**Background**

Pipe fabricators weld flanges, elbows and lengths of pipe into spools for process plant. Skilled welders are scarce, and most of the work is girth seams on turning pipe. The product is a pipe welding cell: two six-axis arc welding robot arms and a positioner that holds and turns the spool. Buyers are medium-sized shops with an overhead crane and a plain concrete floor.

**Goals**

- Take pipe from DN 50 to DN 400 (60.3 to 406.4 mm), up to 5 m long and 500 kg, with its centre of mass up to 75 mm off the turning axis.
- Weld two seams at once. One arm works near the driven end. The other serves seams along at least 2.5 m without re-clamping.
- Each arm: 1,440 mm reach to the wrist centre and 12 kg on the flange, with the centre of mass up to 80 mm in front of it and 50 mm off its axis.
- Bring the wire tip back within 0.2 mm.
- Weld at 350 A per torch, with 1.2 mm wire from D300 spools (EN ISO 544).

**Constraints**

- 40 cells a year.
- Everything that stands on the floor fits 7 m by 2.3 m, apart from cabinets, cables and the arms' swing.
- Spools are lowered in by crane. The turning axis is no higher than 1.1 m.
- At most 3,000 kg, on floor anchors.
- Spatter, grinding dust and damp: arms to IP54. Nothing may snag on the spool.
- Every driven axis holds its place when power fails.
- Controllers, welding sources, gas and the safety fence are supplied separately.
- Build cost, without those: €130,000.
- The maker is a welding automation builder with machining, sheet metal, fabrication, painting and assembly. Foundries, gear cutters, plastics and rubber moulders, printing bureaus and drive suppliers are within reach.

# The design

**What the spool and the torch ask for**

The worst spool turns with 500 × 9.81 × 0.075 = 368 N m of imbalance. The worst arm pose is full stretch, level, with 12 kg on the flange.

Height matters as much. With the wire plumb, the wrist stands about 0.64 m above the seam. I put the turning axis at 960 mm, so the top of a DN 400 pipe is at 1,163 mm and the wrist at about 1.80 m. An arm on the floor has its shoulder at 450 mm and would have to lift the wrist 1.35 m. Its links give 614 + √(640² + 200²) = 1,285 mm. Both arms therefore stand on posts, with shoulders at 1,210 and 1,325 mm.

**One arm stays, one travels**

A second fixed arm 1,040 mm from the pipe covers at most 2 × √(1,440² − 1,040²) = 1.99 m with its wrist over the pipe. The rest of the 2.5 m would have to be welded at full stretch, with the torch reaching outward. A gantry would cover the length, but it stands in the crane's way. A track on each side of the bed would take 900 + 2 × (265 + 650) = 2,730 mm of depth and close the loading side.

So both arms stand behind the bed: one on a pedestal at the headstock, the other on a 4 m floor track with 3.0 m of travel. A rack and pinion drives the track. The moving mass is about 0.4 t, so 2 m/s² takes 0.8 kN. The motor gives 8.3 × 10 × 0.9 / 0.04 = 1.9 kN continuously.

**Six joints with little play**

Three arc minutes of play in an ordinary planetary gearbox would move the wrist 1.3 mm at 1,440 mm. S, L and U therefore get cycloidal reducers, and R and B strain wave ones. Their main bearings carry the arm, so no separate joint bearings are needed there, apart from a ball bearing opposite B's reducer.

- **L:** by estimated link masses, full stretch takes 9.81 × (19 × 0.3 + 31 × 0.65 + 9 × 1.06 + 3 × 1.29 + 12 × 1.47) = about 560 N m. The reducer is rated at 600 and the motor could give 797. That leaves out a balancer, but little is in hand.
- **U:** about 170 N m of 245.
- **S:** its axis is vertical, so weight does not load the motor. Its 936 N m peak swings about 74 kg m² up to 260°/s in roughly 0.4 s.
- **B:** 12 × 9.81 × 0.187 = 22 N m, plus 1.5 for the wrist itself, against 0.48 × 73.8 × 0.7 = 24.8.
- **R:** the same load, against 34 N m.
- **T:** 12 × 9.81 × 0.05 = 5.9 N m of 11.

Every motor has a spring-applied brake, the track's and the chuck's included.

**A torch cable that cannot snag**

A cable outside the forearm needs a loose loop just where the spool turns. I lead the 20 mm torch cable through the arm instead, in a passage of about 50 mm through R, fork, wrist and flange. The B and T motors then lie across the root of the fork and drive by belts under the cheek covers. T goes on through three spur gears and a hypoid set of 18:1, whose ring leaves the middle open. Tubes keep the cable off the spinning sleeve in R and off the wrist motors.

The other leads rise through the hollow S axis, where 0.85 m of free length takes 170° at 200° a metre. Six of them then climb the lower arm in one sleeve, with the welding cable and the gas hose beside it. The wire spool sits on the turning head. Only the 6 kg feeder and its bracket ride on the elbow, with the outlet in line with R.

**Iron below, aluminium above**

Eighty arms a year is too few for die casting tools. Sand casting gives hollow, closed shapes, and printed sand moulds save the core boxes. Base, turning head and lower arm are ductile iron, for stiffness. The lower arm's 7 mm walls see only about 9 MPa at full stretch. Elbow, fork and wrist are A356 aluminium, because their weight loads L and U. Pads, seats and bores are milled. The cheek covers are milled from plate, brackets are cut from sheet or plate and folded where needed, and gears are hobbed and case-hardened. Motors, reducers, bearings, seals, belts and connectors are bought.

**Straight rails on a bent bed**

The beds are welded from 101.6 × 152.4 mm hollow section at 24 kg a metre, about 480 kg for all four long beams. Welding bends them. Milling a finished 6 m frame means hiring a very large machine for every cell, and the cost aim rules that out.

I mill loose strips 1,980 mm long instead, set them true in 3 mm of steel-filled epoxy and screw them down once it has cured. The layer takes up 2.5 mm of distortion either way. Rack bars, post caps and the headstock's web are treated the same way.

The riser is a 254 mm square tube with a 9.5 mm wall. Under L's 1,500 N m peak it tilts the arm by 0.05 mm at full reach. A 152 mm tube with a 6.35 mm wall would tilt it by 0.37 mm.

**Holding and turning the pipe**

A bought ring chuck opens from 60 to 448 mm. It turns on a slewing ring, driven at 60.8:1, which gives 8.3 × 60.8 × 0.85 = 429 N m continuously. On DN 400 pipe its jaws stand out to a radius of 548 mm, and still clear the headstock's sole plate by 113 mm.

Two roller rests share one sliding plate. The rollers have four settings. At the widest, DN 400 bears at 80° between the rollers and needs the table 135 mm lower than DN 50; the travel is 220 mm. If one rest took all 500 kg, its 19 mm table would see about 65 MPa at the middle. Chuck jaws, rests and slide are set by hand, because motors there would cost money and save time only at a change of size.

Welding current must not return through the slewing ring's balls. Four sprung brushes on a copper slip ring carry it, two for each source, at 175 A each against a rating of 200.

**Building and servicing it**

1. Weld and paint the frames, then bed the rail strips, rack bars and headstock web.
2. On the bed, fit rails, slide, rests and headstock; on the track, rails, carriage and riser. Then bed the post caps.
3. Build each arm upward: head on its reducer, lower arm, then the elbow with the finished fork and wrist.
4. Lay the harness, add feeder, spool holder and torch, and zero the axes.

The two wrist leads twist with R and wear. They have a plug at each end and are changed whole. The torch neck comes out with two screws, and a flat brings it back to the same angle.

**Check against the brief**

- **Pipe size and length:** met. The chuck takes 60 to 448 mm, and a 5 m spool ends 0.6 m short of the bed's end.
- **500 kg, 75 mm off axis:** the drive gives 429 N m against 368, before the slewing ring's friction. That friction, the chuck's grip and the capacity of rollers and jacks are to be tested.
- **Two seams, 2.5 m:** met, with 3.0 m of travel.
- **Reach and payload:** 1,440 mm met (155 + 1,285). 12 kg isn't shown: the sums leave only about 1 N m in hand at B and 40 at L, under a tenth at each. The link masses are estimates and the torch cable's stiffness is left out, so it is to be tested. Before release the links must be weighed and the cable's torque measured; if that uses up the margin, B needs a stronger motor or L a larger reducer.
- **0.2 mm repeatability:** to be tested.
- **350 A:** the brushes carry it if each pair shares it evenly; that share and heating of the whole circuit are to be tested. The wire and D300 spools fit.
- **Floor area:** met, 6.2 × 2.0 m.
- **Axis height:** met, 960 mm.
- **Crane loading and snagging:** with the arms swung aside, nothing stands over the pipe beyond the chuck. The torch cable runs inside the forearm; the bows of the other leads at shoulder and elbow, and of the wire conduit behind the arm, are to be tested.
- **Mass:** met by estimate, 2,400 kg. The packers take M16 floor anchors, whose pull in the buyer's concrete is still to be calculated.
- **IP54 and holding on power failure:** seals and brakes are fitted; both to be tested.
- **€130,000:** not costed; parts and hours have to be priced before release. Bedded strips, hand-set rests and castings without core boxes serve it.

I accept some weak spots. The torch cable cuts the wrist's range to ±150° at R, −135 to +90° at B and ±210° at T. The arms' working areas meet only near full stretch. One handwheel turn lifts a rest 1 mm, so a change from DN 50 to DN 400 takes 135 turns at each rest. The torch cleaner rides with the travelling arm, so the other nozzle is cleaned by hand.

design.py (build123d, millimetres) builds the pieces and their assembly, and ends with product, the parts list, where each made piece names the folder of its shop programs. Its other words: bodies: what moves as one, the first standing still; joins: how the copies of a body hold; joints: a tree, each at 0 in the pose drawn; stops: copies that meet at the end of a range; loops: pins that close a linkage; couples: gears, screws, belts and cables; cables: drawn only; order: each copy with the way it comes from, and how far; show: about six seconds of the product at work; stands: false if it is held, hung or bolted down; mounted: what a wall, door or bench holds; yearly: how many are made in a year; spec: the ratings, loads, sizes and flows of such a product; drives: what moves each axis; tools: tool points with their payload; tolerances: datums, sizes and fits that matter, by piece. Part 1 of 6:

FILE: design.py
"""Pipe welding cell: two six-axis hollow-wrist arms of 1440 mm reach, one on a floor track, and a positioner with a ring chuck and two pipe rests."""

import math
from collections import defaultdict
from functools import cache
from types import SimpleNamespace as Sizes

from build123d import *


def circle_of(pitch_d, count, first=0, centre=(0, 0)):
    """Places evenly spaced on a pitch circle."""
    turns = [math.radians(first + 360 * k / count) for k in range(count)]
    return [(centre[0] + pitch_d / 2 * math.cos(t), centre[1] + pitch_d / 2 * math.sin(t)) for t in turns]


def corners_of(wide, high, centre=(0, 0)):
    return [(centre[0] + i * wide / 2, centre[1] + k * high / 2) for i, k in ((1, 1), (-1, 1), (-1, -1), (1, -1))]


def row_of(first, last, count):
    return [first + (last - first) * k / (count - 1) for k in range(count)]


# ---------------------------------------------------------------- standard sizes
PITCH = {3: 0.5, 4: 0.7, 5: 0.8, 6: 1, 8: 1.25, 10: 1.5, 12: 1.75, 16: 2, 36: 2}
TAP_DRILL = {3: 2.5, 4: 3.3, 5: 4.2, 6: 5, 8: 6.8, 10: 8.5, 12: 10.2, 16: 14, 36: 34}
CLEAR = {3: 3.4, 4: 4.5, 5: 5.5, 6: 6.6, 8: 9, 10: 11, 12: 13.5, 16: 18}
CAP_HEAD = {3: (5.5, 2.5), 4: (7, 3), 5: (8.5, 4), 6: (10, 5), 8: (13, 6), 10: (16, 8), 12: (18, 10), 16: (24, 14)}  # ISO 4762: head, key
WASHER, SLOT_WASHER = (8.4, 16, 1.6), (10.5, 20, 2)  # ISO 7089 M8 and M10
NUT = {4: (7, 3.2), 6: (10, 5.2), 8: (13, 6.8), 16: (24, 14.8)}  # ISO 4032: flats, height
SET_SCREW = {3: 4, 6: 8, 8: 40}  # ISO 4026: length
KEY = {14: (5, 2), 19: (6, 2.5), 22: (6, 2.5), 32: (10, 3)}  # DIN 6885 by shaft: width, height over the shaft
TOOLING_D, SPOT = 8.5, 2  # tooling holes and the depth of spot faces on castings
FLAT = {8: 3, 20: 9, 64: 31}  # drive flats by shaft, from its axis
SLIP, BOND, SNUG, TIGHT = 0.06, 0.03, 0.01, 0.04  # play of a pilot and of a bonded seat; interference of a bearing seat and of a press fit
KEY_PLAY, BACKLASH, BEND = 0.3, 0.06, 1.25  # over a key; of a tooth, in modules; inner radius of a bend, in thicknesses
EDGE_BREAK = 0.3  # at 45 degrees, on cut edges that a hand meets
SHEET, STRAP, GUSSET, PLATE, SLAB, BLOCK = 1.9, 3.04, 6.35, 12.7, 19.05, 25.4  # stock thicknesses

# ---------------------------------------------------------------- arm: axes
L_OUT, L_UP, LOWER, OFFSET, UPPER, WRIST = 155, 450, 614, 200, 640, 100
AXES = "SLURBT"
RANGE = {"S": (-170, 170), "L": (-90, 155), "U": (-85, 155), "R": (-200, 200), "B": (-150, 150), "T": (-455, 455)}
SPEED = {"S": 260, "L": 230, "U": 260, "R": 470, "B": 470, "T": 700}
TRACK_POSE = (-52, -27, -3, 0, -78, 0)
PEDESTAL_POSE = (52, -17, 16, 0, -86, 0)

# ---------------------------------------------------------------- servo motors, 200 V, with brake and absolute encoder; torques in N m
SERVO_130 = Sizes(side=130, pcd=145, screw=8, pilot=110, nose=5, flange=12, stator=100, brake=46, encoder=44, shaft=22, out=40, rated=8.3, peak=23)
SERVO_100 = Sizes(side=100, pcd=115, screw=6, pilot=95, nose=3, flange=10, stator=82, brake=38, encoder=36, shaft=19, out=32, rated=4.1, peak=12)
SERVO_60 = Sizes(side=60, pcd=70, screw=5, pilot=50, nose=3, flange=9, stator=55, brake=28, encoder=18, shaft=14, out=28, rated=0.64, peak=1.9)
SERVO_40 = Sizes(side=40, pcd=46, screw=4, pilot=30, nose=2.5, flange=8, stator=56, brake=26, encoder=18, shaft=8, out=18, rated=0.48, peak=1.4)

# ---------------------------------------------------------------- arm: base
FOOT, FOOT_T, FOOT_HOLES = 300, 22, corners_of(260, 260)
FOOT_DOWELS = [(136, 98), (136, -98)]
FOOT_TOOLING = corners_of(196, 272)  # holes that hold the casting on the mill
BASE_D, BASE_TOP, BASE_WALL = 286, 185, 8
DECK = (105, 123)
GUTTER, WELL_DRAIN = DECK[1] - 2, (122, 36, 14)  # the floor of the well falls outward to a port: angle, width and height
BOX_END, BOX_W, BOX_H, BOX_Z = -235, 190, 124, 92
BOX_SCREWS = [(y, BOX_Z + z) for y in (-84, 0, 84) for z in (-54, 54)]
SOCKET_AT, SOCKET = (0, 116), (112, 35)  # heavy-duty connector, size 24 B
SOCKET_SCREWS = corners_of(130, 32, SOCKET_AT)
WELD_AT, GAS_AT, EARTH_AT = (64, 70), (20, 86), (-138, 108)
WELD_STEM, WELD_BUSH, WELD_FLATS, WELD_FLANGE, WELD_BACK = 20, 27, 24, 34, 8  # the welding socket's stem and its two insulators
BOARD, BOARD_AT, BOARD_HOLES, BOARD_T, BOARD_LIFT = (70, 40), (-43, 72), corners_of(62, 32), 1.6, 11
CELLS_AT = (19, 62)
CELLS_SCREWS = circle_of(46, 2, 0, CELLS_AT)

# ---------------------------------------------------------------- arm: S axis
S_FACE, S_CARRIER_D, S_CASE_D, S_FLANGE_D, S_FLANGE_T = 119, 150, 182, 222, 18
S_CARRIER_BOLTS, S_CASE_BOLTS = circle_of(118, 6, 30), circle_of(204, 8, 22.5)
S_MODULE, S_GEAR_TEETH, S_PINION_TEETH, S_REDUCER = 1.5, 84, 28, 32.5
S_MOTOR_ANGLE, S_MOTOR_Z, S_GEAR_Z, S_GEAR_W, S_PINION_W = 135, 240, 208, 15, 19  # the pinion lies midway between two bolts of the case
S_MOTOR_AT = circle_of(S_MODULE * (S_GEAR_TEETH + S_PINION_TEETH), 1, S_MOTOR_ANGLE)[0]
S_BEARING, S_BEARING_Z, S_GEAR_BORE = (65, 85, 10), 224, 70
S_TUBE_D, S_TUBE_BORE, S_HOLLOW, S_INPUT_D, S_TUBE_SCREWS = 58, 54, 60, 80, circle_of(78, 2, 90)
S_SEAL, S_SEAL_TOP, S_SEAL_BOSS = (S_TUBE_D, 65, 4), 239, (80, 239.5)  # it runs on the guard tube, in a boss on the floor of the turning head: diameter and top
S_DOG, S_STOP = (123, 0), (-138, -114, -8, 8)  # the head of an M12 screw under the turning head meets a lug in the base at +-172 degrees

# ---------------------------------------------------------------- arm: turning head
HEAD_FOOT, HEAD_FLOOR, HEAD_DECK, HEAD_WALL = 187, 237, 276, 8
HEAD_ROWS = [  # height, rear, front, right, left, x of the widest line, y of the longest
    (HEAD_FOOT, -146, 146, -146, 146, 0, 0), (215, -151, 147, -146, 147, 0, 0), (245, -170, 154, -142, 148, -10, 0), (285, -178, 177, -122, 149, -20, -4),
    (330, -170, 205, -78, 149, 10, -10), (375, -156, 230, -56, 147, 50, -15), (420, -140, 245, -50, 142, 75, -18), (455, -138, 250, -48, 136, 90, -18)]
LUG_D, LUG_FACE, L_MOTOR_Y = 198, -45, 8
NOSE_X = 213  # the lower arm meets the nose two degrees past its forward limit
HEAD_COVER_SCREWS = [circle_of(2 * r, 1, a)[0] for r, a in ((164, 178), (161, 200), (146, 224), (123, 252))]
SIDE_PAD_Y, SIDE_PAD_SCREWS = 158, [(-25, 245), (25, 245)]
BRACKET_SPACER = (38.1, 25.4, 80)  # it sets the side shipping bracket outside the sweep of the harness
REAR_PAD_X, REAR_PAD_SCREWS = -184, [(25, 252), (60, 252)]
HEAD_DRAINS = [circle_of(252, 1, a)[0] for a in (45, 185, 240)]
S_GREASE = [(42, 32), (22, -48)]
PEG_AT, PEG_TOP, PEG_CUT = (52, 132), 334, [(40, 289), (64, 300)]  # the vise holds the casting by a peg, which is then milled off along the rim
CLAMP_AT, CLAMP_SPAN = (-72, -80), 88
SLEEVE_D, WELD_CABLE_D, GAS_HOSE_D, HYBRID_D = 28, 17, 6, 8  # the welding cable has 70 mm2; it and all leads are robot grades, for a twist of 360 degrees a metre
LINER, LINER_WAYS = (64, 42, 24), {SLEEVE_D: 14, WELD_CABLE_D: -11, GAS_HOSE_D: -25}  # the rubber block that grips them
TRUNK_LANE, WELD_LANE, GAS_LANE, S_LANES, L_LANES = (3, -10), (-12, 5), (-7, 17), [(3, 9), (1, 18)], [(14, 6), (10, 15)]  # places in the S guard tube
TRUNK = [(9, (-7, 0)), (HYBRID_D, (0, 7)), (HYBRID_D, (0, -7)), (HYBRID_D, (7.5, -3)), (6, (7.5, 5)), (6, (1, 0))]  # leads of U, B, T, R, U's encoder and the feeder
S_LOOP, CABLE_WAY_AT = (-60, 48), (-120, 36, 68)  # the slack loop in the base: the side it turns to and its radius; where it comes in

# ---------------------------------------------------------------- arm: cycloidal reducers of L and U, from the carrier's face outward
CARRIER_Y, ARM_Y = -25, -64
L_RV = Sizes(carrier=130, case=160, flange=186, seal=176, long=63, inner=circle_of(84, 8, 22.5), inner_m=10, pins=circle_of(84, 2), outer=circle_of(173, 12, 15), outer_m=8, seat=-88, ratio=120, motor=SERVO_130, motor_y=L_MOTOR_Y)
U_RV = Sizes(carrier=94, case=113, flange=138, seal=127, long=57, inner=circle_of(66, 6), inner_m=8, pins=circle_of(66, 3, 30), outer=circle_of(126, 8, 22.5), outer_m=6, seat=-85, ratio=106.7, motor=SERVO_100, motor_y=52)
WEB_Y, SEAL_W, CARRIER_PIN = -10, 7, 24  # hardened dowels as thick as the screws carry the torque of an emergency stop
L_GREASE, U_GREASE = (L_UP + LUG_D / 2 + 1, L_UP + 50, (L_OUT, -5)), (-76, -42, (0, 8))  # levels of the plug and of the room, and the place

# ---------------------------------------------------------------- arm: lower arm
BEAM_ROWS = [  # height, rear, front, outer, inner, corner
    (15, -90, 92, -107, -67, 14), (90, -78, 68, -116, -66, 16), (165, -72, 43, -125, -66, 17), (260, -70, 27, -130, -68, 17), (350, -70, 22, -130, -68, 17),
    (445, -67, 29, -125, -67, 17), (530, -64, 50, -113, -66, 16), (604, -65, 67, -99, -67, 12)]
BEAM_WALL, ARM_HUBS = 7, [(L_RV, (194, -110), 0), (U_RV, (144, -102), LOWER)]  # reducer, diameter and outer face, height
POCKETS, POCKET_D = [(-22, 260), (-20, 440)], 46
HUB_SCALLOPS = range(165, 390, 30)  # round the screws that the beam leaves free
USER_HOLES = [(x, z) for x in (0, -47) for z in (318, 340)] + [(x, z) for x in (2, -50) for z in (226, 296)]
GUARD_Y, GUARD_Z, GUARD_LONG, GUARD_SCREWS = -132, 325, 110, [(-2, 295), (-2, 355)]
GUARD_PATH = [(-12, GUARD_Y), (24, GUARD_Y), (24, -180), (-48, -180)]
ARM_STOPS, ARM_STOP_Y = [(-42, 128), (-34, 520)], -58
STOP_LUG_D, L_STOP, U_STOPS = 22, (135, 211), [(100, 12), (100, 78)]  # radius and angle about the axis
U_DOG = (4, 514)  # the boss on the lower arm that stops U downward
PAD_SCREWS, HEAD_MARK, ELBOW_MARK = [(0, -9), (0, 9)], (103, -25, 564), (-26, -25, -90)  # places of the plates by which L and U are zeroed

# ---------------------------------------------------------------- arm: elbow housing
U_BOSS_D, DRUM_D, DRUM = 150, 142, (25, 213)
NECK_ROWS = [  # height, rear, front, right, left, corner
    (-48, -20, 52, -41, 46, 22), (0, -32, 96, -43, 49, 30), (50, -12, 136, -43, 51, 34), (100, 32, 177, -44, 52, 38), (138, 44, 206, -47, 53, 40), (182, 34, 210, -56, 58, 30)]
BULGE, BULGE_AT, BULGE_RIM, BULGE_FLOOR, BULGE_END = (170, 128, 50), (121, OFFSET), -129, -74, -178
BULGE_SCREWS = corners_of(128, 86, BULGE_AT)
SPOUT_AT, SPOUT_D, SPOUT_Z, GLAND_M = (84, -154), 44, 116, 36
CAP_AT, CAP_D, CAP_Y = (90, 64), 68, 53.5
CAP_SCREWS = circle_of(56, 3, 90)
ELBOW_EYE = (60, 281)
NECK_PANEL = [(92, 104, 4), (132, 96, 4), (160, 136, 4), (102, 136, 4)]  # sunk into the left side
LEAD_WAY = (34, 22, 9, (4, 116))
GROMMET_X, GROMMET_WEB = (31, 50), 6
LEAD_HOLES = {0: (5, 112), 1: (-5, 111), 2: (-5, 121), 4: (14, 112), 5: (14, 120)}  # where leads of the trunk pass the grommet's web
FEEDER_PAD_X, FEEDER_PAD_TOP, FEEDER_PAD_SCREWS = -80, 98, corners_of(50, 40, (2, 52))
REAR_SCREWS = circle_of(124, 4, 45)
DRUM_DIMPLES, DRUM_DIMPLE_X = row_of(10, 50, 5), 200  # a row of small holes behind the R joint, by their angles; they are cast

# ---------------------------------------------------------------- arm: R axis
BULKHEAD, R_BODY_D, R_FLANGE_D, R_SPIGOT_D, R_SHAFT_D = (128, 138), 96, 122, 90, 64
R_BODY_BOLTS, R_FLANGE_BOLTS = circle_of(83, 8, 22.5), circle_of(110, 8, 22.5)
R_MOTOR_Y, R_MOTOR_X, R_BELT_X, R_PLATE_T, R_PLATE_SPAN = -109.3, 90, 62, 10, 84
R_PULLEY_W, R_SLIDE, R_KEY_WAY = 14, 3, 9  # the motor slides in its plate to tension the belt; the key reaches its screws through two plugged holes
R_TEETH, R_REDUCER = (32, 48), 50
PASSAGE, R_TUBE_D, R_TUBE_WALL = 50, 53.975, 2
REAR_PILOT, R_BUSH = 110, (54.2, 60, 6)  # the guard tube is centred by the rear cover, and by a bush in the root of the upper arm

# ---------------------------------------------------------------- arm: upper arm
ROOT_X, CROTCH_X, GAP, WEB, RIM = 215, 378, 59, 66, 79  # WEB is the level of the milled seats in the belt rooms
FORK_TUBE, FORK_TUBE_D, CROTCH_D = (ROOT_X + 12, CROTCH_X + 4), 54, 58
LEAD_PORT, PORT_WINDOW, LEAD_SLANT = (285, 35), (36, 18), (3, 2, 0)  # along the arm and degrees below its side; a plug passes the window
COUPLING_X, COUPLINGS, COUPLING_SCREWS = -4, [(-4.5, 113), (-4.5, 132)], [(-16, -20), (-28, -20)]  # sockets of the B and T leads behind the elbow
COUPLING_M, COUPLING_NUT, PLUG_D = 14, (17, 5), 17  # their thread, the flats and height of their nuts, and their plugs
COVER_T, COVER_SKIN, COVER_EDGE = 9, 2.5, 4
CHEEK = [(217, 80, 12), (217, -2, 15), (246, -27, 20), (300, -29, 200), (460, -38, 600), (600, -51, 150), (668, -51, 25), (692, -18, 25), (692, 18, 25), (668, 51, 25), (570, 55, 600), (350, 81, 500)]
BELLY_ROWS = [  # along, right, left, bottom, top, corner
    (222, -68, 68, -68, 66, 64), (262, -68, 68, -60, 60, 50), (330, -68, 68, -47, 50, 26), (420, -68, 68, -46, 40, 11), (520, -68, 68, -49, 30, 8), (610, -68, 68, -49, 30, 8)]
COVER_SCREWS = [(226, 71), (310, 74), (385, 70), (465, 61), (555, 51), (661, 43), (686, 0), (661, -43), (545, -39), (440, -30), (340, -25), (250, -20)]
FORK_BOSSES, FORK_BOSS_Z, BOSS_D = [(420, -58), (420, 58)], 75, 13  # threads for a hose holder, each shut by a screw
B_MOTOR_AT, T_MOTOR_AT, MOTOR_PLATE_T, MOTOR_PLATE_SPAN = (272, 46), (326, 46), 4, 58
B_TEETH, T_TEETH, B_REDUCER, PULLEY_Y, PULLEY_W = (26, 24), (20, 48), 80, WEB + 8.5, 9.5
B_CASE_D, B_FLANGE_D, B_CASE_BOLTS, B_HUB_D, B_HUB_Y = 62, 78, circle_of(71, 6, 30), 50, 37
B_BEARING, B_BEARING_Y, CROSS_BEARING = (50, 65, 7), GAP + 2, (8, 19, 6)

# ---------------------------------------------------------------- arm: wrist
WRIST_HALF, WRIST_GAP, WRIST_LUG_D, WRIST_BOX, WRIST_BUSH_D = 56, 26, 90, (48, 84), 54
RETAINER_T, RETAINER_SCREWS, T_GREASE = 5, corners_of(82, 82), (70, 0)
WRIST_BOSS, WRIST_BOSS_Z, WRIST_THREADS = (16, -34), 48, [(72, -32), (72, 32)]  # threads for the same use
T_BEARING, PINION_BEARING, T_SEAL, T_REAR_SEAL, T_TAIL_X = (80, 96, 8), (8, 16, 4), (85, 92, 4), (55, 62, 4), 57.5
OUTER_NIP, INNER_NIP = 0.2, 0.05  # the T bearing's rings stand this far proud of their seats, so that they are clamped
WRIST_FRONT = WRIST_BOX[1] - OUTER_NIP
T_PINION_TEETH, T_IDLER_TEETH, T_TRAIN_ANGLE, T_GEAR_Y, T_GEAR_W, T_PINION_BORE = 22, 46, -27, 43, 6, 7.98  # spur gears of module 1 in the left lug
T_IDLER_AT, HYPOID_AT = (circle_of(k * (T_PINION_TEETH + T_IDLER_TEETH), 1, T_TRAIN_ANGLE)[0] for k in (1, 2))
HYPOID_RATIO, HYPOID_D, HYPOID_X, HYPOID_HEAD, HYPOID_SCREWS = 18, 84, 67, (11.8, 22, 30), circle_of(63, 8, 22.5)  # the head: diameter, from, to
NEEDLE_BEARING, THRUST_WASHER, THRUST_CAGE, CROSS_SEAL = (8, 12, 8), (8.2, 21, 1), (8.1, 21, 2), (8, 16, 7)
NEEDLE_SEAT = 11.97  # 12 R6, for a drawn cup in aluminium
SHIM, PINION_SHIM, PRELOAD_SHIM, BEARING_SHIM = 0.2, (14, 21), (13, 15.9), (80.2, 85)  # each shim is chosen at assembly, from 0.05 to 0.4
THRUST_Y = T_GEAR_Y - THRUST_CAGE[2] - THRUST_WASHER[2]
HUB_BOLTS = [circle_of(36, 1, T_TRAIN_ANGLE + a)[0] for a in (65, 115, -115, -65)]
GEAR_COVER_Y, GEAR_COVER_PIN, TRUNNION_PILOT, TRUNNION_TOP = 50, (-34, 0), 26, 17
CROSS_SEAL_Y = GEAR_COVER_Y + CROSS_BEARING[2] + 1 + CROSS_SEAL[2]
GEAR_COVER_LOBE = [(42, -48, 12), (67, -48, 12)]  # it carries the gasket's land round the pocket of the hypoid pinion's gear
GEAR_COVER = [(-45, -45, 33), (36, -45, 12), *GEAR_COVER_LOBE, (73, -45, 12), (83, -45, 5), (83, -22, 5), (59, -10, 8), (59, 45, 5), (-45, 45, 33)]
GEAR_COVER_SEAT = [(-60, -60), (95, -60), (95, -25), (61, -8, 8), (61, 60), (-60, 60)]
GEAR_COVER_SCREWS = [(77, -35), (46, -41), (52, 8), (50, 37), (-22, 32), (-22, -32), (8, -39)]
SMALL_PIN, IDLER_PIN = (4, 12), (8, 24)
PIN_POSITION = 0.015  # zone of the two pin holes that locate the gear cover
FLANGE_D, SPIGOT_D, TOOL_HOLES, TOOL_DOWEL = 96, 62, circle_of(56, 8), circle_of(70, 1, 22.5)

# ---------------------------------------------------------------- welding gear on the arm
MOUNT_D, MOUNT_LONG, SENSOR_D, SENSOR_LONG, SENSOR_SCREWS = 80, 40, 84, 150, circle_of(70, 4, 45)
SENSOR_SPIGOT, MOUNT_BORE = 40, 40.12  # the play takes up the scatter of the dowel's place
TORCH_WAY, NECK_SCREWS, NECK_PLUG_D, POWER_BLOCK_D = 10, (133, 142), 20, 30  # the passage for wire and gas, and the neck's socket
NECK_D, NECK_WALL, NECK_IN, NECK_STRAIGHT, NECK_R, NECK_BEND, NECK_TAIL, JACKET = 15.875, 2.8, 30, 285, 90, 30, 35, 2
FEEDER_X, FEEDER, FEEDER_Y, SHELF_Z = -145, (210, 150, 180), 32, 138
FEEDER_GAS = (-30, SHELF_Z + 104)
FEEDER_SCREWS = corners_of(150, 90, (FEEDER_X - FEEDER[0] / 2, FEEDER_Y))
SPOOL_AT, SPOOL_TOP, SPOOL_TAB = (-150, 335), (-325, 490), 70
HUB_D, HUB_FLANGE, SPOOL_W, SPOOL_PIN, SPOOL_NUT = 50, (76, 20), 103, (9.5, 44.5), (76, 14)  # the pin: diameter and radius
SPINDLE, HUB_THREAD, GAS_ROOM, NECK_THREAD, RELIEF, TIP_THREAD = (25, 100), (12, 26), (6.5, 42), (12, 15), (9.4, 3), 10  # diameters and depths

# ---------------------------------------------------------------- beds
# The beds, posts and headstock are too large for the mills, so no weld touches a datum. Rail strips, rack bars, post caps and the headstock's web are
# milled as loose pieces, set true on the finished weldment in steel-filled epoxy, and screwed tight once that has cured.
BEDDING = 3  # it takes up 2.5 of weld distortion either way
PACKER, TUBE_WALL, BEAM_W, BEAM_H, TIE = 101.6, 6.35, 101.6, 152.4, 76.2
BEAM_Z = PACKER + SLAB
BEAM_TOP, DECK_Z = BEAM_Z + BEAM_H, BEAM_Z + TIE
BED_L, BED_W, BED_FEET = 6000, 900, row_of(120, 5740, 5)
TRACK_L, TRACK_W, TRACK_X, TRACK_Y = 4000, 650, 1580, 1490
TRACK_FEET = row_of(TRACK_X + 150, TRACK_X + TRACK_L - 150, 3)
ANCHORS, PACKER_HOLE = [(-38, -42), (38, -42)], (30, 18)
RAIL_L, RAIL_W, RAIL_IN = 4000, 23, 40  # the run of a size 25 profile rail, which has a screw every 60
STRIP_L, STRIP_SCREWS, STRIP_BOLTS = 1980, row_of(30, 1950, 33), [60, *row_of(180, 1800, 10), 1920]  # two strips to a rail, as the gantry mill takes no more
STRIPS_X = (RAIL_L / 2 - STRIP_L, RAIL_L / 2)
RAIL_SCREWS = [start + x for start in STRIPS_X for x in STRIP_SCREWS]
BEAM_THREADS = [start + x for start in STRIPS_X for x in STRIP_BOLTS]
RAIL_STRIP, RAIL_SEAT, STRIP_SINK, BLOCK_W, BLOCK_REBATE = (50.8, 15.875), 12, 6.5, 48, 4  # the bar, what is left of it under the rail, and its counterbores
RAIL_Z = BEAM_TOP + BEDDING + RAIL_SEAT
SLIDE_Z, BLOCK_SCREWS = RAIL_Z + 40 - BLOCK_REBATE, corners_of(35, 35)
SLIDE_TOP = SLIDE_Z + SLAB
COVER_L, COVER_SCREW_Z, COVER_ROW = 2000, 226, row_of(45, 1955, 8)
COVER_PATH = [(70, 348), (70, 360), (0, 360), (0, 205)]

# ---------------------------------------------------------------- track
CARRIAGE_X, TRAVEL = 3735, (-1500, 1500)
CARRIAGE, CARRIAGE_BLOCKS = (-485, 215), corners_of(570, TRACK_W - 2 * RAIL_IN, (-135, 0))
RACK_MODULE, RACK_TEETH, RACK_Y, RACK_SIDE, TRACK_PINION_TEETH = 2, 524, -170, 24, 40
RACK_L = RACK_TEETH * math.pi * RACK_MODULE
RACK_BAR, RACK_BAR_L, RACK_BAR_SCREWS, RACK_SEAT = (50.8, SLAB), RACK_L / 2, row_of(73, 1573, 13), 3
RACK_LEDGE, RACK_BAR_BOLTS = (57.15, 15.875), [(x, -12) for x in row_of(23, 1623, 9)]
RACK_SCREWS = [k * RACK_BAR_L + x for k in range(2) for x in RACK_BAR_SCREWS]
DRIVE_AT = (-390, RACK_Y + RACK_MODULE * TRACK_PINION_TEETH / 2)
RACK_X = CARRIAGE_X + DRIVE_AT[0] - 265 * math.pi * RACK_MODULE
GEARBOX_L, GEARBOX_OUT, GEARBOX_SHAFT, GEARBOX_RATIO, GEARBOX_BOLTS, GEARBOX_PILOT, PINION_W = 160, 71, 32, 10, circle_of(190, 4, 45), 110, 26
GEARBOX_FLANGE, MESH_SLIDE = 160, 3  # the gearbox slides this far across the rack
MESH_BLOCK, MESH_BLOCK_SCREWS = (BLOCK, SLAB, 64), circle_of(44, 2)
MESH_BLOCK_AT = (DRIVE_AT[0], DRIVE_AT[1] + GEARBOX_FLANGE / 2 + 4 + MESH_BLOCK[0] / 2)
BUFFER_Z, BUFFER_L, STRIKER, STRIKER_SEAT = 339, 80, 84, 4.2
BUFFERS, STRIKER_SCREWS = [(y, BUFFER_Z) for y in (-208, 208)], [(y, SLIDE_Z + SLAB / 2 - BUFFER_Z) for y in (-28, 28)]
POST, POST_WALL, POST_CAP, RISER_FOOT, RISER_BOLTS = 254, 9.525, 320, 400, corners_of(350, 350)
POST_CORNER, POST_CAP_T, DOWEL_IN = 26, 24, 18
CAP_BOLTS, POST_HOLE, POST_END = circle_of(204, 8, 22.5), 120, POST_CAP_T + BEDDING + SLAB  # the cap is screwed to a head plate that is welded on the tube
CARRIAGE_TOOLING, CAP_TOOLING, CAP_ISLAND = corners_of(350, 260), circle_of(160, 4), 230  # holes that hold the plates on the mill
RISER_TOP, PEDESTAL_TOP, PEDESTAL_AT, PEDESTAL_FOOT, PEDESTAL_BOLTS = 875, 760, (215, 1635), 560, corners_of(480, 480)
OUTRIGGER, OUTRIGGER_Z, OUTRIGGER_Y, OUTRIGGER_X = 88.9, 765, -375, (-45, 705)
CLEANER_X, CLEANER_SCREWS = 598, corners_of(184, 50)
LINK_PITCH, LINK_W, LINK_H, LINK_SWING, CHAIN_Y, CHAIN_X = 105, 140, 56, 30, 60, -525
CHAIN_RUNS = (8, 8, 8)  # links that lie on the deck, hinges in the bend, links in the top run
CHAIN_LOW = DECK_Z + STRAP + LINK_H / 2 + 0.5
CHAIN_HIGH = CHAIN_LOW + LINK_PITCH / math.tan(math.pi / 2 / CHAIN_RUNS[1])
CHAIN_FIXED_X, CHAIN_SCREWS = CARRIAGE_X + CHAIN_X + (CHAIN_RUNS[0] - CHAIN_RUNS[2]) * LINK_PITCH, [(62, -35), (62, 35)]

# ---------------------------------------------------------------- positioner
PIPE_Y, PIPE_Z, PIPE_D, PIPE_X = BED_W / 2, 960, 60.3, (360, 2835)
STOCK_L, STOCK_TOP, STOCK_IN, STOCK_X, STOCK_WEB_X = 400, 1421, 48, (130, 272), 170
NUT_BAR, NUT_BAR_Y = (38.1, 19.05), 28.6  # inside the beams, under the headstock
STOCK_Z, STOCK_BOLTS = BEAM_TOP + BLOCK, [(x, 24) for x in row_of(48, 352, 4)]
CLEAT, CLEAT_SCREWS, WEB_PLAY = (38.1, SLAB, 520), [(x, 0) for x in row_of(-225, 225, 4)], 1.5  # the web is screwed to six cleats behind it
SLEW_MODULE, SLEW_TEETH, SLEW_PINION_TEETH, SLEW_W = 5, 146, 24, 80
SLEW_BORE, SLEW_D, SLEW_SEAT, SLEW_PLAY, SLEW_GAP = 500, 600, 2, 0.25, 10  # the inner ring, the depth and play of its seat, and room behind the gear
SLEW_BOLTS, BACK_PLATE_BOLTS, CHUCK_BOLTS = circle_of(550, 16, 11.25), circle_of(655, 6), circle_of(530, 6, 30)
CHUCK_DRIVE_Z = PIPE_Z - SLEW_MODULE * (SLEW_TEETH + SLEW_PINION_TEETH) / 2
BRUSHES, BRUSH_SPAN, BRUSH_SLEEVE = [circle_of(650, 1, a, (PIPE_Y, PIPE_Z))[0] for a in (222, 240, 318, 300)], 64, 45  # two for each welding source
SLIP_RING, SLIP_RING_SCREWS = (608, 714), circle_of(698, 12, 15)
SLIP_RING_HOLE = 5.8  # ISO 273 coarse for M5
STOCK_EARTH, TRACK_EARTH = (60, 780), (-120, 150)
CHUCK_D, CHUCK_BORE, SCROLL_W, CHUCK_W, JAW_ANGLE = 740, 480, 72, 60, 24
BACK_PLATE_T, CHUCK_SLEEVE, SCROLL_D, SCROLL_LEAD = 24, 580, 710, 12
JAW_W, JAW_DEEP, JAW_HEEL, CHUCK_LOCKS = 40, 30, 15, [circle_of(640, 1, a)[0] for a in (60, -60)]
JAW_TRAVEL = math.sqrt(CHUCK_BORE ** 2 - JAW_W ** 2) / 2 - JAW_HEEL - PIPE_D / 2
SLIDE_X, SLIDE_L, RESTS_X, STOP_SIDE, STOP_BUFFER = 2320, 540, (-160, 135), 25.4, 15
SLIDE_BLOCKS, KNOBS = corners_of(420, BED_W - 2 * RAIL_IN), [(-40, 86 - BED_W / 2), (-40, BED_W / 2 - 86)]
REST_BOX, REST_BOLTS, GUIDES, GUIDE_D = (130, 400, 127), corners_of(164, 460), [(0, -145), (0, 145)], 50.8
REST_TOP = SLIDE_TOP + 2 * PLATE + REST_BOX[2]
JACK_BOLTS, BUSH_D, BUSH_SCREWS, JACK_LEAD, JACK_RATIO, LIFT = corners_of(84, 130), 63, circle_of(84, 2), 6, 6, 220
HEADROOM = 20  # lift in hand above the DN 50 pipe, for the height of the welded headstock and for DN 40
ROLLER_D, ROLLER_Y, ROLLER_UP, ROLLER_SCREWS = 80, 48, 52, [(-22, 62), (22, 62)]
ROLLER_SETTINGS = row_of(ROLLER_Y, 156, 4)  # the rollers are set apart for large pipe, so that they bear 50 degrees apart or more
TABLE_TOP = PIPE_Z - math.sqrt(((PIPE_D + ROLLER_D) / 2) ** 2 - ROLLER_Y ** 2) - ROLLER_UP


# ================================================================ features
ADD, CUT, KEEP, ASIDE = Mode.ADD, Mode.SUBTRACT, Mode.INTERSECT, Mode.PRIVATE
WAY = {"x": Vector(1, 0, 0), "y": Vector(0, 1, 0), "z": Vector(0, 0, 1)}
MIDDLE = [(0, 0)]
HOLES = []  # the hole table of what has been built


def level(axis, at):
    """The sketch plane across an axis. Places on it are (y, z), (x, z) or (x, y)."""
    return {"x": Plane.YZ.offset(at), "y": Plane.XZ.offset(-at), "z": Plane.XY.offset(at)}[axis]


def seat(axis, sign, at, place=(0, 0), spin=0):
    """A frame on that plane whose z runs along the axis (sign 1) or against it (-1)."""
    plane = level(axis, at)
    return Plane(plane.from_local_coords(place), x_dir=plane.x_dir, z_dir=WAY[axis] * sign).location * Rot(0, 0, spin)


def outline(points):
    """A face through the corners (u, v) or (u, v, radius)."""
    turns = []
    for before, here, after in zip(points[-1:] + points[:-1], points, points[1:] + points[:1]):
        corner, radius = Vector(*here[:2]), here[2] if len(here) > 2 else 0
        back, on = (Vector(*before[:2]) - corner).normalized(), (Vector(*after[:2]) - corner).normalized()
        half = math.radians(back.get_angle(on)) / 2
        leg = radius / math.tan(half)
        turns.append([corner + back * leg, corner + (back + on).normalized() * (radius / math.sin(half) - radius), corner + on * leg] if radius else [corner])
    edges = []
    for turn, following in zip(turns, turns[1:] + turns[:1]):
        if len(turn) == 3:
            edges.append(Edge.make_three_point_arc(*turn))
        if (turn[-1] - following[0]).length > 1e-6:
            edges.append(Edge.make_line(turn[-1], following[0]))
    return Face(Wire(edges))


def oblong(wide, high, radius=0, centre=(0, 0)):
    return outline([(*corner, radius) for corner in corners_of(wide, high, centre)])


def between(u0, u1, v0, v1, radius=0):
    return oblong(u1 - u0, v1 - v0, radius, ((u0 + u1) / 2, (v0 + v1) / 2))


def disc(d, centre=(0, 0)):
    return Face(Wire.make_circle(d / 2, Plane((*centre, 0))))


def inset(face, by):
    return Face(face.outer_wire().offset_2d(-by))


def prism(face, axis, start, end, mode=ADD, edge=(0, 0)):
    """Extrudes a face along an axis; edge rounds the rim at its start and at its end."""
    solid = Solid.extrude(level(axis, start) * face.face(), WAY[axis] * (end - start))
    for radius, at in zip(edge, (start, end)):
        if radius:
            solid = solid.fillet(radius, [e for e in solid.edges() if abs(e.center().dot(WAY[axis]) - at) < 1e-4])
    if mode != ASIDE:
        add(solid, mode=mode)
    return solid


def revolved(profile, frame=Location()):
    """A round body from its (diameter, height) corners."""
    return Solid.revolve(Plane.XZ * outline([(p[0] / 2, *p[1:]) for p in profile]), 360, Axis.Z).moved(frame)


def rod(axis, d, start, end, places=MIDDLE, mode=ADD):
    add([prism(disc(d, place), axis, start, end, ASIDE) for place in places], mode=mode)


def bore(axis, d, mouth, floor, places=MIDDLE, lead=0):
    """Round holes, with a lead-in chamfer at the mouth."""
    deep, sign = abs(floor - mouth), math.copysign(1, floor - mouth)
    entry = [(d + 2 * lead, 0), (d, lead)] if lead else [(d, 0)]
    HOLES.append(Sizes(axis=axis, d=d, mouth=mouth, floor=floor, places=places, lead=lead, blind=False))
    add([revolved([(0, 0), *entry, (d, deep), (0, deep)], seat(axis, sign, mouth, place)) for place in places], mode=CUT)


def tapped(axis, m, mouth, floor, places=MIDDLE):
    """Blind metric threads; the tap drill runs three pitches further."""
    deep, sign, core = abs(floor - mouth), math.copysign(1, floor - mouth), TAP_DRILL[m]
    drilled = deep + 3 * PITCH[m]
    HOLES.append(Sizes(axis=axis, d=m, mouth=mouth, floor=floor, places=places, lead=0, blind=True))
    add([revolved([(0, 0), (m, 0), (m, deep), (core, deep), (core, drilled), (0, drilled + 0.18 * core * (core < 25))], seat(axis, sign, mouth, place)) for place in places], mode=CUT)


def blend(radius):
    """Fillets the corner where the last feature meets the piece."""
    fillet(edges(Select.NEW), radius)


def keyway(shaft, start, end):
    wide, high = KEY[shaft]
    prism(between(0, shaft / 2 + high + KEY_PLAY, -wide / 2, wide / 2), "z", start, end, CUT)


def shaft_key(shaft, start, end):
    wide, high = KEY[shaft]
    prism(between(0, shaft / 2 + high, -wide / 2 + 0.01, wide / 2 - 0.01), "z", start, end)


def drive_flat(shaft, start, end):
    prism(between(FLAT[shaft], shaft, -shaft / 2, shaft / 2), "z", start, end, CUT)


def flatted_bore(shaft, start, end):
    prism(disc(shaft + SNUG) - between(FLAT[shaft], shaft, -shaft, shaft), "z", start, end, CUT)


def evened(rows, count):
    """Rows at even steps, on curves that pass through the given ones without overshoot."""
    rates = [[(v - u) / (b[0] - a[0]) for u, v in zip(a, b)] for a, b in zip(rows, rows[1:])]
    slopes = [rates[0], *([2 * p * q / (p + q) if p * q > 0 else 0 for p, q in zip(a, b)] for a, b in zip(rates, rates[1:])), rates[-1]]
    out = []
    for at in row_of(rows[0][0], rows[-1][0], count):
        k = min(sum(row[0] <= at for row in rows), len(rows) - 1) - 1
        h = rows[k + 1][0] - rows[k][0]
        t = (at - rows[k][0]) / h
        out.append([(1 + 2 * t) * (1 - t) ** 2 * a + t * (1 - t) ** 2 * h * p + t * t * (3 - 2 * t) * b + t * t * (t - 1) * h * q for a, b, p, q in zip(rows[k], rows[k + 1], slopes[k], slopes[k + 1])])
    return out


def flowing(axis, rows, wall=0, keep=slice(None)):
    """A loft through round-cornered sections; with a wall, the room inside it."""
    return Solid.make_loft([(level(axis, at) * between(u0 + wall, u1 - wall, v0 + wall, v1 - wall, corner - wall)).outer_wire() for at, u0, u1, v0, v1, corner in evened(rows, 16)[keep]])


def egg(rows, wall=0):
    """A loft through level, egg-shaped sections; with a wall, the room inside it."""
    sections = []
    for z, rear, front, right, left, x, y in evened(rows, 14):
        points = [Vector(x + c * ((front - x if c > 0 else x - rear) - wall), y + s * ((left - y if s > 0 else y - right) - wall), z) for c, s in circle_of(2, 24, 150)]
        sections.append(Wire([Edge.make_spline(points, periodic=True, parameters=list(range(25)))]))
    return Solid.make_loft(sections)


def gear_face(module, teeth, backlash):
    """Involute teeth of 20 degrees, the first on +x."""
    pitch_r, alpha = module * teeth / 2, math.radians(20)
    base, root, tip = pitch_r * math.cos(alpha), pitch_r - 1.25 * module, pitch_r + module
    involute = lambda a: math.tan(a) - a
    half = lambda r: (math.pi * module / 2 - backlash) / (2 * pitch_r) + involute(alpha) - involute(math.acos(min(base / r, 1)))
    point = lambda r, a: Vector(r * math.cos(a), r * math.sin(a))
    flank, step, edges = row_of(max(base, root), tip, 3), 2 * math.pi / teeth, []
    flare = 0.4 * module / root * (base - root > 0.4 * module)  # the hob's root fillet
    for a in (k * step for k in range(teeth)):
        for side in (-1, 1):
            edges.append(Edge.make_three_point_arc(*(point(r, a + side * half(r)) for r in flank)))
            if flare:
                edges.append(Edge.make_three_point_arc(*(point(r, a + side * (half(base) + share * flare)) for r, share in ((root, 1), (root + 0.15 * module, 0.35), (base, 0)))))
            elif root < base:
                edges.append(Edge.make_line(point(root, a + side * half(root)), point(base, a + side * half(base))))
        edges.append(Edge.make_three_point_arc(*(point(tip, a + k * half(tip)) for k in (-1, 0, 1))))
        edges.append(Edge.make_three_point_arc(point(root, a + half(root) + flare), point(root, a + step / 2), point(root, a + step - half(root) - flare)))
    return Face(Wire(edges))


def folded(path, thick):
    """The section of a bent sheet: the path is one face, and the metal lies to its right."""
    points = [Vector(*p) for p in path]
    ways = [(b - a).normalized() for a, b in zip(points, points[1:])]
    near, far = [], []
    for point, before, after in zip(points, ways[:1] + ways, ways + ways[-1:]):
        turn = before.cross(after).Z
        shifted = point + (before + after).cross(WAY["z"]) * (thick / (1 + before.dot(after)))
        radii = (0, 0) if abs(turn) < 1e-6 else (BEND * thick, (BEND + 1) * thick)[::1 if turn > 0 else -1]
        near.append((point.X, point.Y, radii[0]))
        far.append((shifted.X, shifted.Y, radii[1]))
    return outline(near + far[::-1])


def round_piece(profile):
    with BuildPart() as piece:
        add(revolved(profile))
    return piece.part


def ring(inner, outer, wide):
    return round_piece([(inner, 0), (outer, 0), (outer, wide), (inner, wide)])


def flat_piece(face, thick, *holes, eased=False):
    """A plate on z = 0 with through holes: (diameter, places) each. eased: the edges of its outline are broken on both faces."""
    with BuildPart() as piece:
        prism(face, "z", 0, thick)
        if eased:
            chamfer(piece.faces().filter_by(Axis.Z).edges(), EDGE_BREAK)
        for d, places in holes:
            bore("z", d, thick, 0, places)
    return piece.part


# ================================================================ standard parts
def make_screw(m, long):
    head, key = CAP_HEAD[m]
    with BuildPart() as screw:
        add(revolved([(0, -long), (m, -long), (m, 0), (head, 0), (head, m), (0, m)]))
        prism(outline(circle_of(key / math.cos(math.pi / 6), 6)), "z", m, m / 2, CUT)
    return screw.part


def make_button_screw():
    """ISO 7380 M5 x 12."""
    with BuildPart() as screw:
        add(revolved([(0, -12), (5, -12), (5, 0), (9.5, 0), (9.5, 0.4), (7.4, 2, 3), (3.8, 2.75), (0, 2.75)]))
        prism(outline(circle_of(3 / math.cos(math.pi / 6), 6)), "z", 2.75, 0.75, CUT)
    return screw.part


def make_set_screw(m):
    with BuildPart() as screw:
        rod("z", m, 0, -SET_SCREW[m])
        prism(outline(circle_of(m / 2 / math.cos(math.pi / 6), 6)), "z", 0, -m / 2, CUT)
    return screw.part


def make_nut(m):
    flats, high = NUT[m]
    return flat_piece(outline(circle_of(flats / math.cos(math.pi / 6), 6)), high, (m, MIDDLE))


def race_d(size):
    """Where the two rings of a bearing are drawn to meet."""
    return 11.5 if size == CROSS_BEARING else (size[0] + size[1]) / 2


def make_inner_ring(size):
    return ring(size[0], race_d(size), size[2])


def make_outer_ring(size):
    return ring(race_d(size) + 0.1, size[1], size[2])


def make_lip_seal(shaft, seat_d, wide):
    """Drawn free: its jacket is larger than its seat, and its lip smaller than the shaft."""
    outer, lip = seat_d + 0.3, shaft - 0.4
    return round_piece([(shaft + 2, 0), (outer, 0), (outer, wide), (seat_d - 2, wide), (seat_d - 2, 1.5), (shaft + 3.5, 1.5), (shaft + 2.5, wide - 1), (lip, wide - 1), (lip, wide - 2)])


def motor_holes(servo, place=(0, 0), spin=0):
    holes = circle_of(servo.pcd, 4, 45 + spin, place)
    return holes[1::2] if servo is SERVO_40 else holes


def make_stator(servo):
    """Flange, frame and winding of a servo motor: its face is z = 0 and its shaft points up."""
    side, large = servo.side, servo.side > 80
    with BuildPart() as stator:
        prism(oblong(side, side, side / 8), "z", 0, -servo.flange)
        prism(oblong(side - 4, side - 4, side / 4), "z", -servo.flange, -servo.stator)
        rod("z", servo.pilot - SLIP, 0, servo.nose)
        if large:
            bore("z", 3 * servo.screw, -servo.flange, -servo.stator, motor_holes(servo))
            for place in [(u * side / 2, v * side / 12) for u in (-1, 1) for v in (-2, -1, 0, 1, 2)]:  # cooling grooves
                prism(oblong(10, 5, 0, place), "z", -servo.flange - 10, -servo.stator + 12, CUT)
            for x in (-side / 12, 0, side / 12):  # ribs
                prism(oblong(4, 8, 1, (x, 2 - side / 2)), "z", -servo.flange - 4, -0.6 * servo.stator)
            prism(between(-22, 22, side / 2 - 6, side / 2 + 12, 4), "z", -servo.flange - 14, -servo.stator + 12)  # power socket
            rod("z", side / 20, -servo.stator, -servo.stator - 4, circle_of(1.03 * side, 4, 29))  # heads of the tie bolts
        bore("z", CLEAR[servo.screw] if large else servo.screw, 0, -servo.flange, motor_holes(servo))  # the small motors are ordered with tapped flanges
        bore("z", side / 2 + 1, -servo.stator, -servo.flange)
        bore("z", servo.shaft + 3.1, servo.nose, -servo.flange)
    return stator.part


def make_rotor(servo):
    neck, core, back = servo.shaft + 3, servo.side / 2, -servo.stator - servo.brake
    tip = servo.shaft - (0.02 if servo.shaft > 14 else 0)
    shoulder = servo.out - S_PINION_W + 1 if servo is SERVO_100 else servo.nose + 1
    with BuildPart() as rotor:
        add(revolved([(0, back + 1), (neck, back + 1), (neck, 0.2 - servo.stator), (core, 0.2 - servo.stator), (core, -servo.flange - 0.2), (neck, -servo.flange - 0.2),
                      (neck, shoulder), (tip, shoulder), (tip, servo.out - 0.5), (tip - 1, servo.out), (0, servo.out)]))
        if servo.shaft in KEY:
            shaft_key(servo.shaft, servo.out - 16, servo.out - 2)
        else:
            drive_flat(servo.shaft, servo.out - 11, servo.out)
        if servo.shaft > 14:
            bore("z", 6, servo.out, servo.out - 18)
    return rotor.part


def make_brake(servo):
    with BuildPart() as brake:
        prism(disc(servo.side - 6), "z", -servo.stator, -servo.stator - servo.brake, edge=(0, servo.side / 20))
        if servo.side > 80:
            bore("z", 7, -servo.stator - 12, -servo.stator - servo.brake, circle_of(servo.side - 8, 20, 9))  # flutes
        bore("z", servo.shaft + 3.1, -servo.stator, -servo.stator - servo.brake)
    return brake.part


def make_encoder(servo):
    front, side = -servo.stator - servo.brake, servo.side
    with BuildPart() as encoder:
        add(revolved([(0, front), (0.8 * side, front), (0.68 * side, front - servo.encoder, side / 16), (0, front - servo.encoder)]))
        prism(between(-side / 5, side / 5, 0, 0.46 * side, side / 30), "z", front - servo.encoder / 4, front - servo.encoder - 1)  # signal socket
        if side > 80:  # the cap's screws, in their pockets
            bore("z", 14, front - servo.encoder, front - servo.encoder / 2, circle_of(0.66 * side, 4, 45))
            rod("z", 7, front - servo.encoder / 2, front - servo.encoder / 2 - 4, circle_of(0.66 * side, 4, 45))
    return encoder.part


def pulley_d(teeth, pitch):
    """Outside diameter of an HTD pulley of 3 or 5 mm pitch."""
    return teeth * pitch / math.pi - {3: 0.76, 5: 1.14}[pitch]


def screw_seat(shaft):
    """How far from its axis a set screw meets a shaft's key or flat."""
    return shaft / 2 + KEY[shaft][1] if shaft in KEY else FLAT[shaft]

def make_pulley(teeth, pitch, wide, shaft, flanged=True):
    d = pulley_d(teeth, pitch)
    with BuildPart() as pulley:
        rod("z", d, 0, wide)
        bore("z", 0.6 * pitch, 0, wide, circle_of(d - 0.2 * pitch, teeth, 180 / teeth))
        if flanged:
            for z in (-0.5, wide):
                prism(disc(d + 4) - disc(d - pitch), "z", z, z + 0.5)
        if shaft in KEY:
            bore("z", shaft + SNUG, 0, wide)
            keyway(shaft, 0, wide)
        else:
            flatted_bore(shaft, 0, wide)
        bore("x", 3, d / 2, 0, [(0, wide / 2)])  # for the set screw
    return pulley.part


def make_belt(teeth, pitch, wide, span):
    """A toothed belt, drawn by its back, round a pulley at the origin and one at x = span."""
    def loop(grow):
        r0, r1 = (pulley_d(count, pitch) / 2 + grow for count in teeth)
        c = (r0 - r1) / span
        s = math.sqrt(1 - c * c)
        a, b, d, e = (r0 * c, r0 * s), (r0 * c, -r0 * s), (span + r1 * c, -r1 * s), (span + r1 * c, r1 * s)
        return Face(Wire([Edge.make_three_point_arc(a, (-r0, 0), b), Edge.make_line(b, d), Edge.make_three_point_arc(d, (span + r1, 0), e), Edge.make_line(e, a)]))
    with BuildPart() as belt:
        prism(loop(0.4 * pitch), "z", 0, wide)
        prism(loop(0), "z", 0, wide, CUT)
    return belt.part


def make_dowel(d, long):
    lead = d / 12
    return round_piece([(0, 0), (d - lead, 0), (d, lead), (d, long - lead), (d - lead, long), (0, long)])


# ================================================================ arm: castings
def base_casting():
    with BuildPart() as base:
        add(revolved([(0, 8), (BASE_D + 2, 8), (BASE_D - 6, 50, 60), (BASE_D, BASE_TOP), (0, BASE_TOP)]))
        prism(oblong(FOOT, FOOT, 16), "z", 0, FOOT_T, edge=(0, 2))
        blend(3.5)
        prism(oblong(BOX_W, BOX_H, 10, (0, BOX_Z)), "x", BOX_END, -90)
        blend(3)
        room = BASE_D - 5 - 2 * BASE_WALL
        add(revolved([(0, 0), (room - 16, 0), (room - 16, 14), (room, 26, 8), (room, DECK[0] + 4, 8), (160, DECK[0] + 4), (150, DECK[0]), (0, DECK[0])]), mode=CUT)
        add(revolved([(0, DECK[1]), (S_CARRIER_D + 16, DECK[1]), (room + 2, GUTTER, 6), (room + 5, BASE_TOP), (0, BASE_TOP)]), mode=CUT)  # well of the S reducer
        angle, wide, high = WELL_DRAIN
        add(prism(between(-wide / 2, wide / 2, GUTTER - 1, GUTTER - 1 + high, 4), "x", room / 2 - 12, BASE_D, ASIDE).moved(Rot(0, 0, angle)), mode=CUT)
        prism(between(*S_STOP, 3), "z", GUTTER - 2, BASE_TOP)
        add(prism(oblong(BOX_W - 16, BOX_H - 16, 6, (0, BOX_Z)), "x", BOX_END + 16, -118, ASIDE, (3, 3)) - prism(disc(BASE_D - 4), "z", 0, BASE_TOP, ASIDE), mode=CUT)
        prism(oblong(BOX_W - 22, BOX_H - 32, 8, (0, BOX_Z)), "x", BOX_END, BOX_END + 20, CUT)
        prism(between(-62, 62, 40, 98, 10), "x", -150, -100, CUT)  # cable way
    return base.part


def make_base():
    with BuildPart() as base:
        add(base_casting())
        bore("z", S_CARRIER_D, DECK[1], S_FACE, lead=0.5)
        bore("z", S_TUBE_D, DECK[0], S_FACE, lead=0.5)
        bore("z", CLEAR[10], DECK[0], S_FACE, S_CARRIER_BOLTS)
        tapped("z", 5, DECK[0], DECK[0] + 8, S_TUBE_SCREWS)
        bore("z", CLEAR[16], 0, FOOT_T, FOOT_HOLES)
        bore("z", 28, FOOT_T, FOOT_T - SPOT, FOOT_HOLES)
        bore("z", 12, 0, FOOT_T, FOOT_DOWELS)
        bore("z", TOOLING_D, 0, FOOT_T, FOOT_TOOLING)
        tapped("x", 5, BOX_END, BOX_END + 11, BOX_SCREWS)
        bore("z", 6, 0, FOOT_T, [EARTH_AT])  # the earth screw's seat is masked from paint
    return base.part


def l_motor_seat():
    return oblong(SERVO_130.side + 8, SERVO_130.side + 8, 18, (L_OUT, L_UP))


def stop_lug(centre, radius, angle):
    """A cast peg on a rib. A boss of the lower arm meets it with its side, two degrees past the controller's limit."""
    frame, half = Pos(*centre) * Rot(0, 0, angle), STOP_LUG_D / 2 + 2
    prism(frame * between(radius - 32, radius + half, -half, half, half - 1), "y", LUG_FACE + 1, LUG_FACE + 23, edge=(0, 3))
    prism(frame * disc(STOP_LUG_D, (radius, 0)), "y", LUG_FACE + 2, ARM_Y + 1, edge=(0, 2))


def turning_head_casting():
    axis_at = (L_OUT, L_UP)
    with BuildPart() as room:
        add(egg(HEAD_ROWS, HEAD_WALL))
        prism(between(-200, 300, 100, HEAD_FLOOR), "y", -200, 200, CUT)
        prism(between(36, 300, 338, 600), "y", -200, L_MOTOR_Y - 2, CUT)
        prism(between(42, 300, 200, 400), "y", -8, L_MOTOR_Y - 2, CUT)  # rib under the lug
        rod("z", 18, 200, 300, HEAD_COVER_SCREWS, CUT)
    with BuildPart() as head:
        add(egg(HEAD_ROWS))
        prism(between(-44, 44, 222, HEAD_DECK - 1, 8), "y", -SIDE_PAD_Y, SIDE_PAD_Y)  # pads for the spool holder and the shipping bracket
        prism(between(8, 78, 236, 270, 8), "x", REAR_PAD_X, -100)
        prism(outline([(60, -118), (NOSE_X, -102, 12), (NOSE_X, -68, 12), (100, -40)]), "z", 208, 234, edge=(5, 5))  # forward stop of the lower arm
        add(room.part, mode=CUT)
        prism(outline([(-200, HEAD_DECK), (18, HEAD_DECK, 40), (62, 420), (100, 446), (300, 446), (300, 600), (-200, 600)]), "y", -200, 200, CUT)
        prism(outline([(-120, HEAD_DECK + 2, 30), (20, HEAD_DECK + 2, 200), (330, 424, 30), (330, 600, 30), (-120, 600, 30)]), "y", L_MOTOR_Y + 3, 200, CUT, edge=(26, 0))  # the bowl's rim
        prism(disc(LUG_D + 14, axis_at), "y", -200, LUG_FACE + 2, CUT)
        prism(disc(LUG_D, axis_at), "y", LUG_FACE, L_MOTOR_Y + 6, edge=(0, 12))
        prism(outline([(92, 510), (84, HEAD_MARK[2], 5), (122, HEAD_MARK[2], 5), (140, 535)]), "y", -40, -10, edge=(3, 3))  # lug with the zero mark
        prism(disc(20, PEG_AT), "z", 262, PEG_TOP, edge=(8, 2))
        rod("z", 13, L_GREASE[0], L_GREASE[0] - 6, L_GREASE[2:])
        prism(l_motor_seat(), "y", L_MOTOR_Y, 80, CUT)
        prism(oblong(102, 102, 14).moved(Pos(*S_MOTOR_AT) * Rot(0, 0, S_MOTOR_ANGLE)), "z", HEAD_FLOOR - 2, S_MOTOR_Z)
        rod("z", *S_SEAL_BOSS, HEAD_FLOOR - 2)
        add(revolved([(230, HEAD_FOOT), (274, HEAD_FOOT), (270, HEAD_FLOOR - 16, 6), (234, HEAD_FLOOR - 16, 6)]), mode=CUT)
        rod("z", 32, HEAD_FOOT, HEAD_FLOOR - 14, [S_DOG])
        stop_lug((L_OUT, L_UP), *L_STOP)
    return head.part


def reducer_seat(rv, place):
    """Seats of a cycloidal reducer's carrier and seal on one side, and of its motor on the other."""
    bore("y", rv.seal, LUG_FACE, LUG_FACE + SEAL_W, [place], lead=0.5)
    bore("y", rv.case + 4, LUG_FACE, CARRIER_Y - 6, [place])
    bore("y", rv.carrier, CARRIER_Y - 6, CARRIER_Y, [place], lead=0.5)
    bore("y", 44, CARRIER_Y, WEB_Y, [place])
    bore("y", rv.motor.pilot, rv.motor_y, WEB_Y, [place], lead=0.5)
    bore("y", CLEAR[rv.inner_m], CARRIER_Y, WEB_Y, shifted(rv.inner, place))
    bore("y", rv.inner_m, CARRIER_Y, WEB_Y, shifted(rv.pins, place))
    tapped("y", rv.motor.screw, rv.motor_y, rv.motor_y - 2 * rv.motor.screw, motor_holes(rv.motor, place))


def shifted(places, by):
    return [(u + by[0], v + by[1]) for u, v in places]


def make_turning_head():
    with BuildPart() as head:
        add(turning_head_casting())
        reducer_seat(L_RV, (L_OUT, L_UP))
        bore("z", S_CASE_D, HEAD_FOOT, HEAD_FOOT + 7, lead=0.5)
        bore("z", S_MODULE * (S_GEAR_TEETH + 6), HEAD_FOOT, S_BEARING_Z)  # room of the centre gear
        bore("z", S_BEARING[1] + BOND, S_BEARING_Z, S_BEARING_Z + S_BEARING[2], lead=0.5)
        bore("z", S_BEARING[1] - 6, S_BEARING_Z, S_BEARING_Z + S_BEARING[2] + 0.5)
        bore("z", S_SEAL[1], S_BEARING_Z + S_BEARING[2] + 0.5, S_MOTOR_Z, lead=0.5)
        tapped("z", 10, HEAD_FOOT, HEAD_FOOT + 20, S_CASE_BOLTS)
        tapped("z", 12, HEAD_FOOT, HEAD_FOOT + 28, [S_DOG])
        tapped("z", 5, HEAD_MARK[2], HEAD_MARK[2] - 9, shifted([place[::-1] for place in PAD_SCREWS], HEAD_MARK))
        bore("z", SERVO_100.pilot, S_MOTOR_Z, S_MOTOR_Z - 3.5, [S_MOTOR_AT], lead=0.5)
        bore("z", S_MODULE * (S_PINION_TEETH + 6), S_MOTOR_Z, S_GEAR_Z - 11, [S_MOTOR_AT])
        tapped("z", 6, S_MOTOR_Z, S_MOTOR_Z - 10, motor_holes(SERVO_100, S_MOTOR_AT, S_MOTOR_ANGLE))
        tapped("z", 5, HEAD_DECK, HEAD_DECK - 11, HEAD_COVER_SCREWS)
        for side in (-1, 1):
            bore("y", 8, side * SIDE_PAD_Y, side * (SIDE_PAD_Y - 40), SIDE_PAD_SCREWS)
        bore("z", TOOLING_D, HEAD_FOOT, HEAD_FLOOR, HEAD_DRAINS)
        tapped("x", 8, REAR_PAD_X, REAR_PAD_X + 12, REAR_PAD_SCREWS)
        grease_inlet(*L_GREASE)
        bore("z", 6, S_BEARING_Z, HEAD_FLOOR, S_GREASE)  # grease inlet and outlet of the S gears
        prism(outline(PEG_CUT + [(x, PEG_TOP + 1) for x, _ in PEG_CUT[::-1]]), "y", PEG_AT[1] - 12, PEG_AT[1] + 12, CUT)  # the root of the peg stays in the wall
    return head.part


def grease_inlet(skin, room, place):
    """An M6 plug hole along z, drilled on into the grease room."""
    bore("z", 6, skin, skin + math.copysign(12, room - skin), [place])
    bore("z", TAP_DRILL[6], skin, room, [place])


def lower_arm_casting():
    with BuildPart() as arm:
        add(flowing("z", BEAM_ROWS))
        for _, (d, outer), z in ARM_HUBS:
            prism(disc(d, (0, z)), "y", ARM_Y, outer, edge=(0, 9))
            blend(4)
        prism(oblong(30, GUARD_LONG - 20, 8, (-6, GUARD_Z)), "y", GUARD_Y, GUARD_Y + 7)
        for place in ARM_STOPS:
            prism(oblong(26, 38, 6, place), "y", ARM_STOP_Y, -71)
        rod("y", STOP_LUG_D, ARM_STOP_Y, -71, [U_DOG])
        add(flowing("z", BEAM_ROWS, BEAM_WALL, slice(2, 15)) - [prism(disc(d + 4, (0, z)), "y", 0, -200, ASIDE) for _, (d, _), z in ARM_HUBS], mode=CUT)
        for rv, (_, outer), z in ARM_HUBS:
            prism(disc(rv.carrier + 8, (0, z)), "y", ARM_Y, outer + 10, CUT, edge=(0, 4))  # grease room
        for turn in HUB_SCALLOPS:
            prism(Rot(0, 0, turn) * between(79, 120, -11, 11, 8), "y", L_RV.seat - SPOT, -130, CUT, edge=(2, 0))
        rod("y", 16, GUARD_Y + 2, GUARD_Y + 20, GUARD_SCREWS)
        bore("y", POCKET_D, -60, -85, POCKETS)
    return arm.part
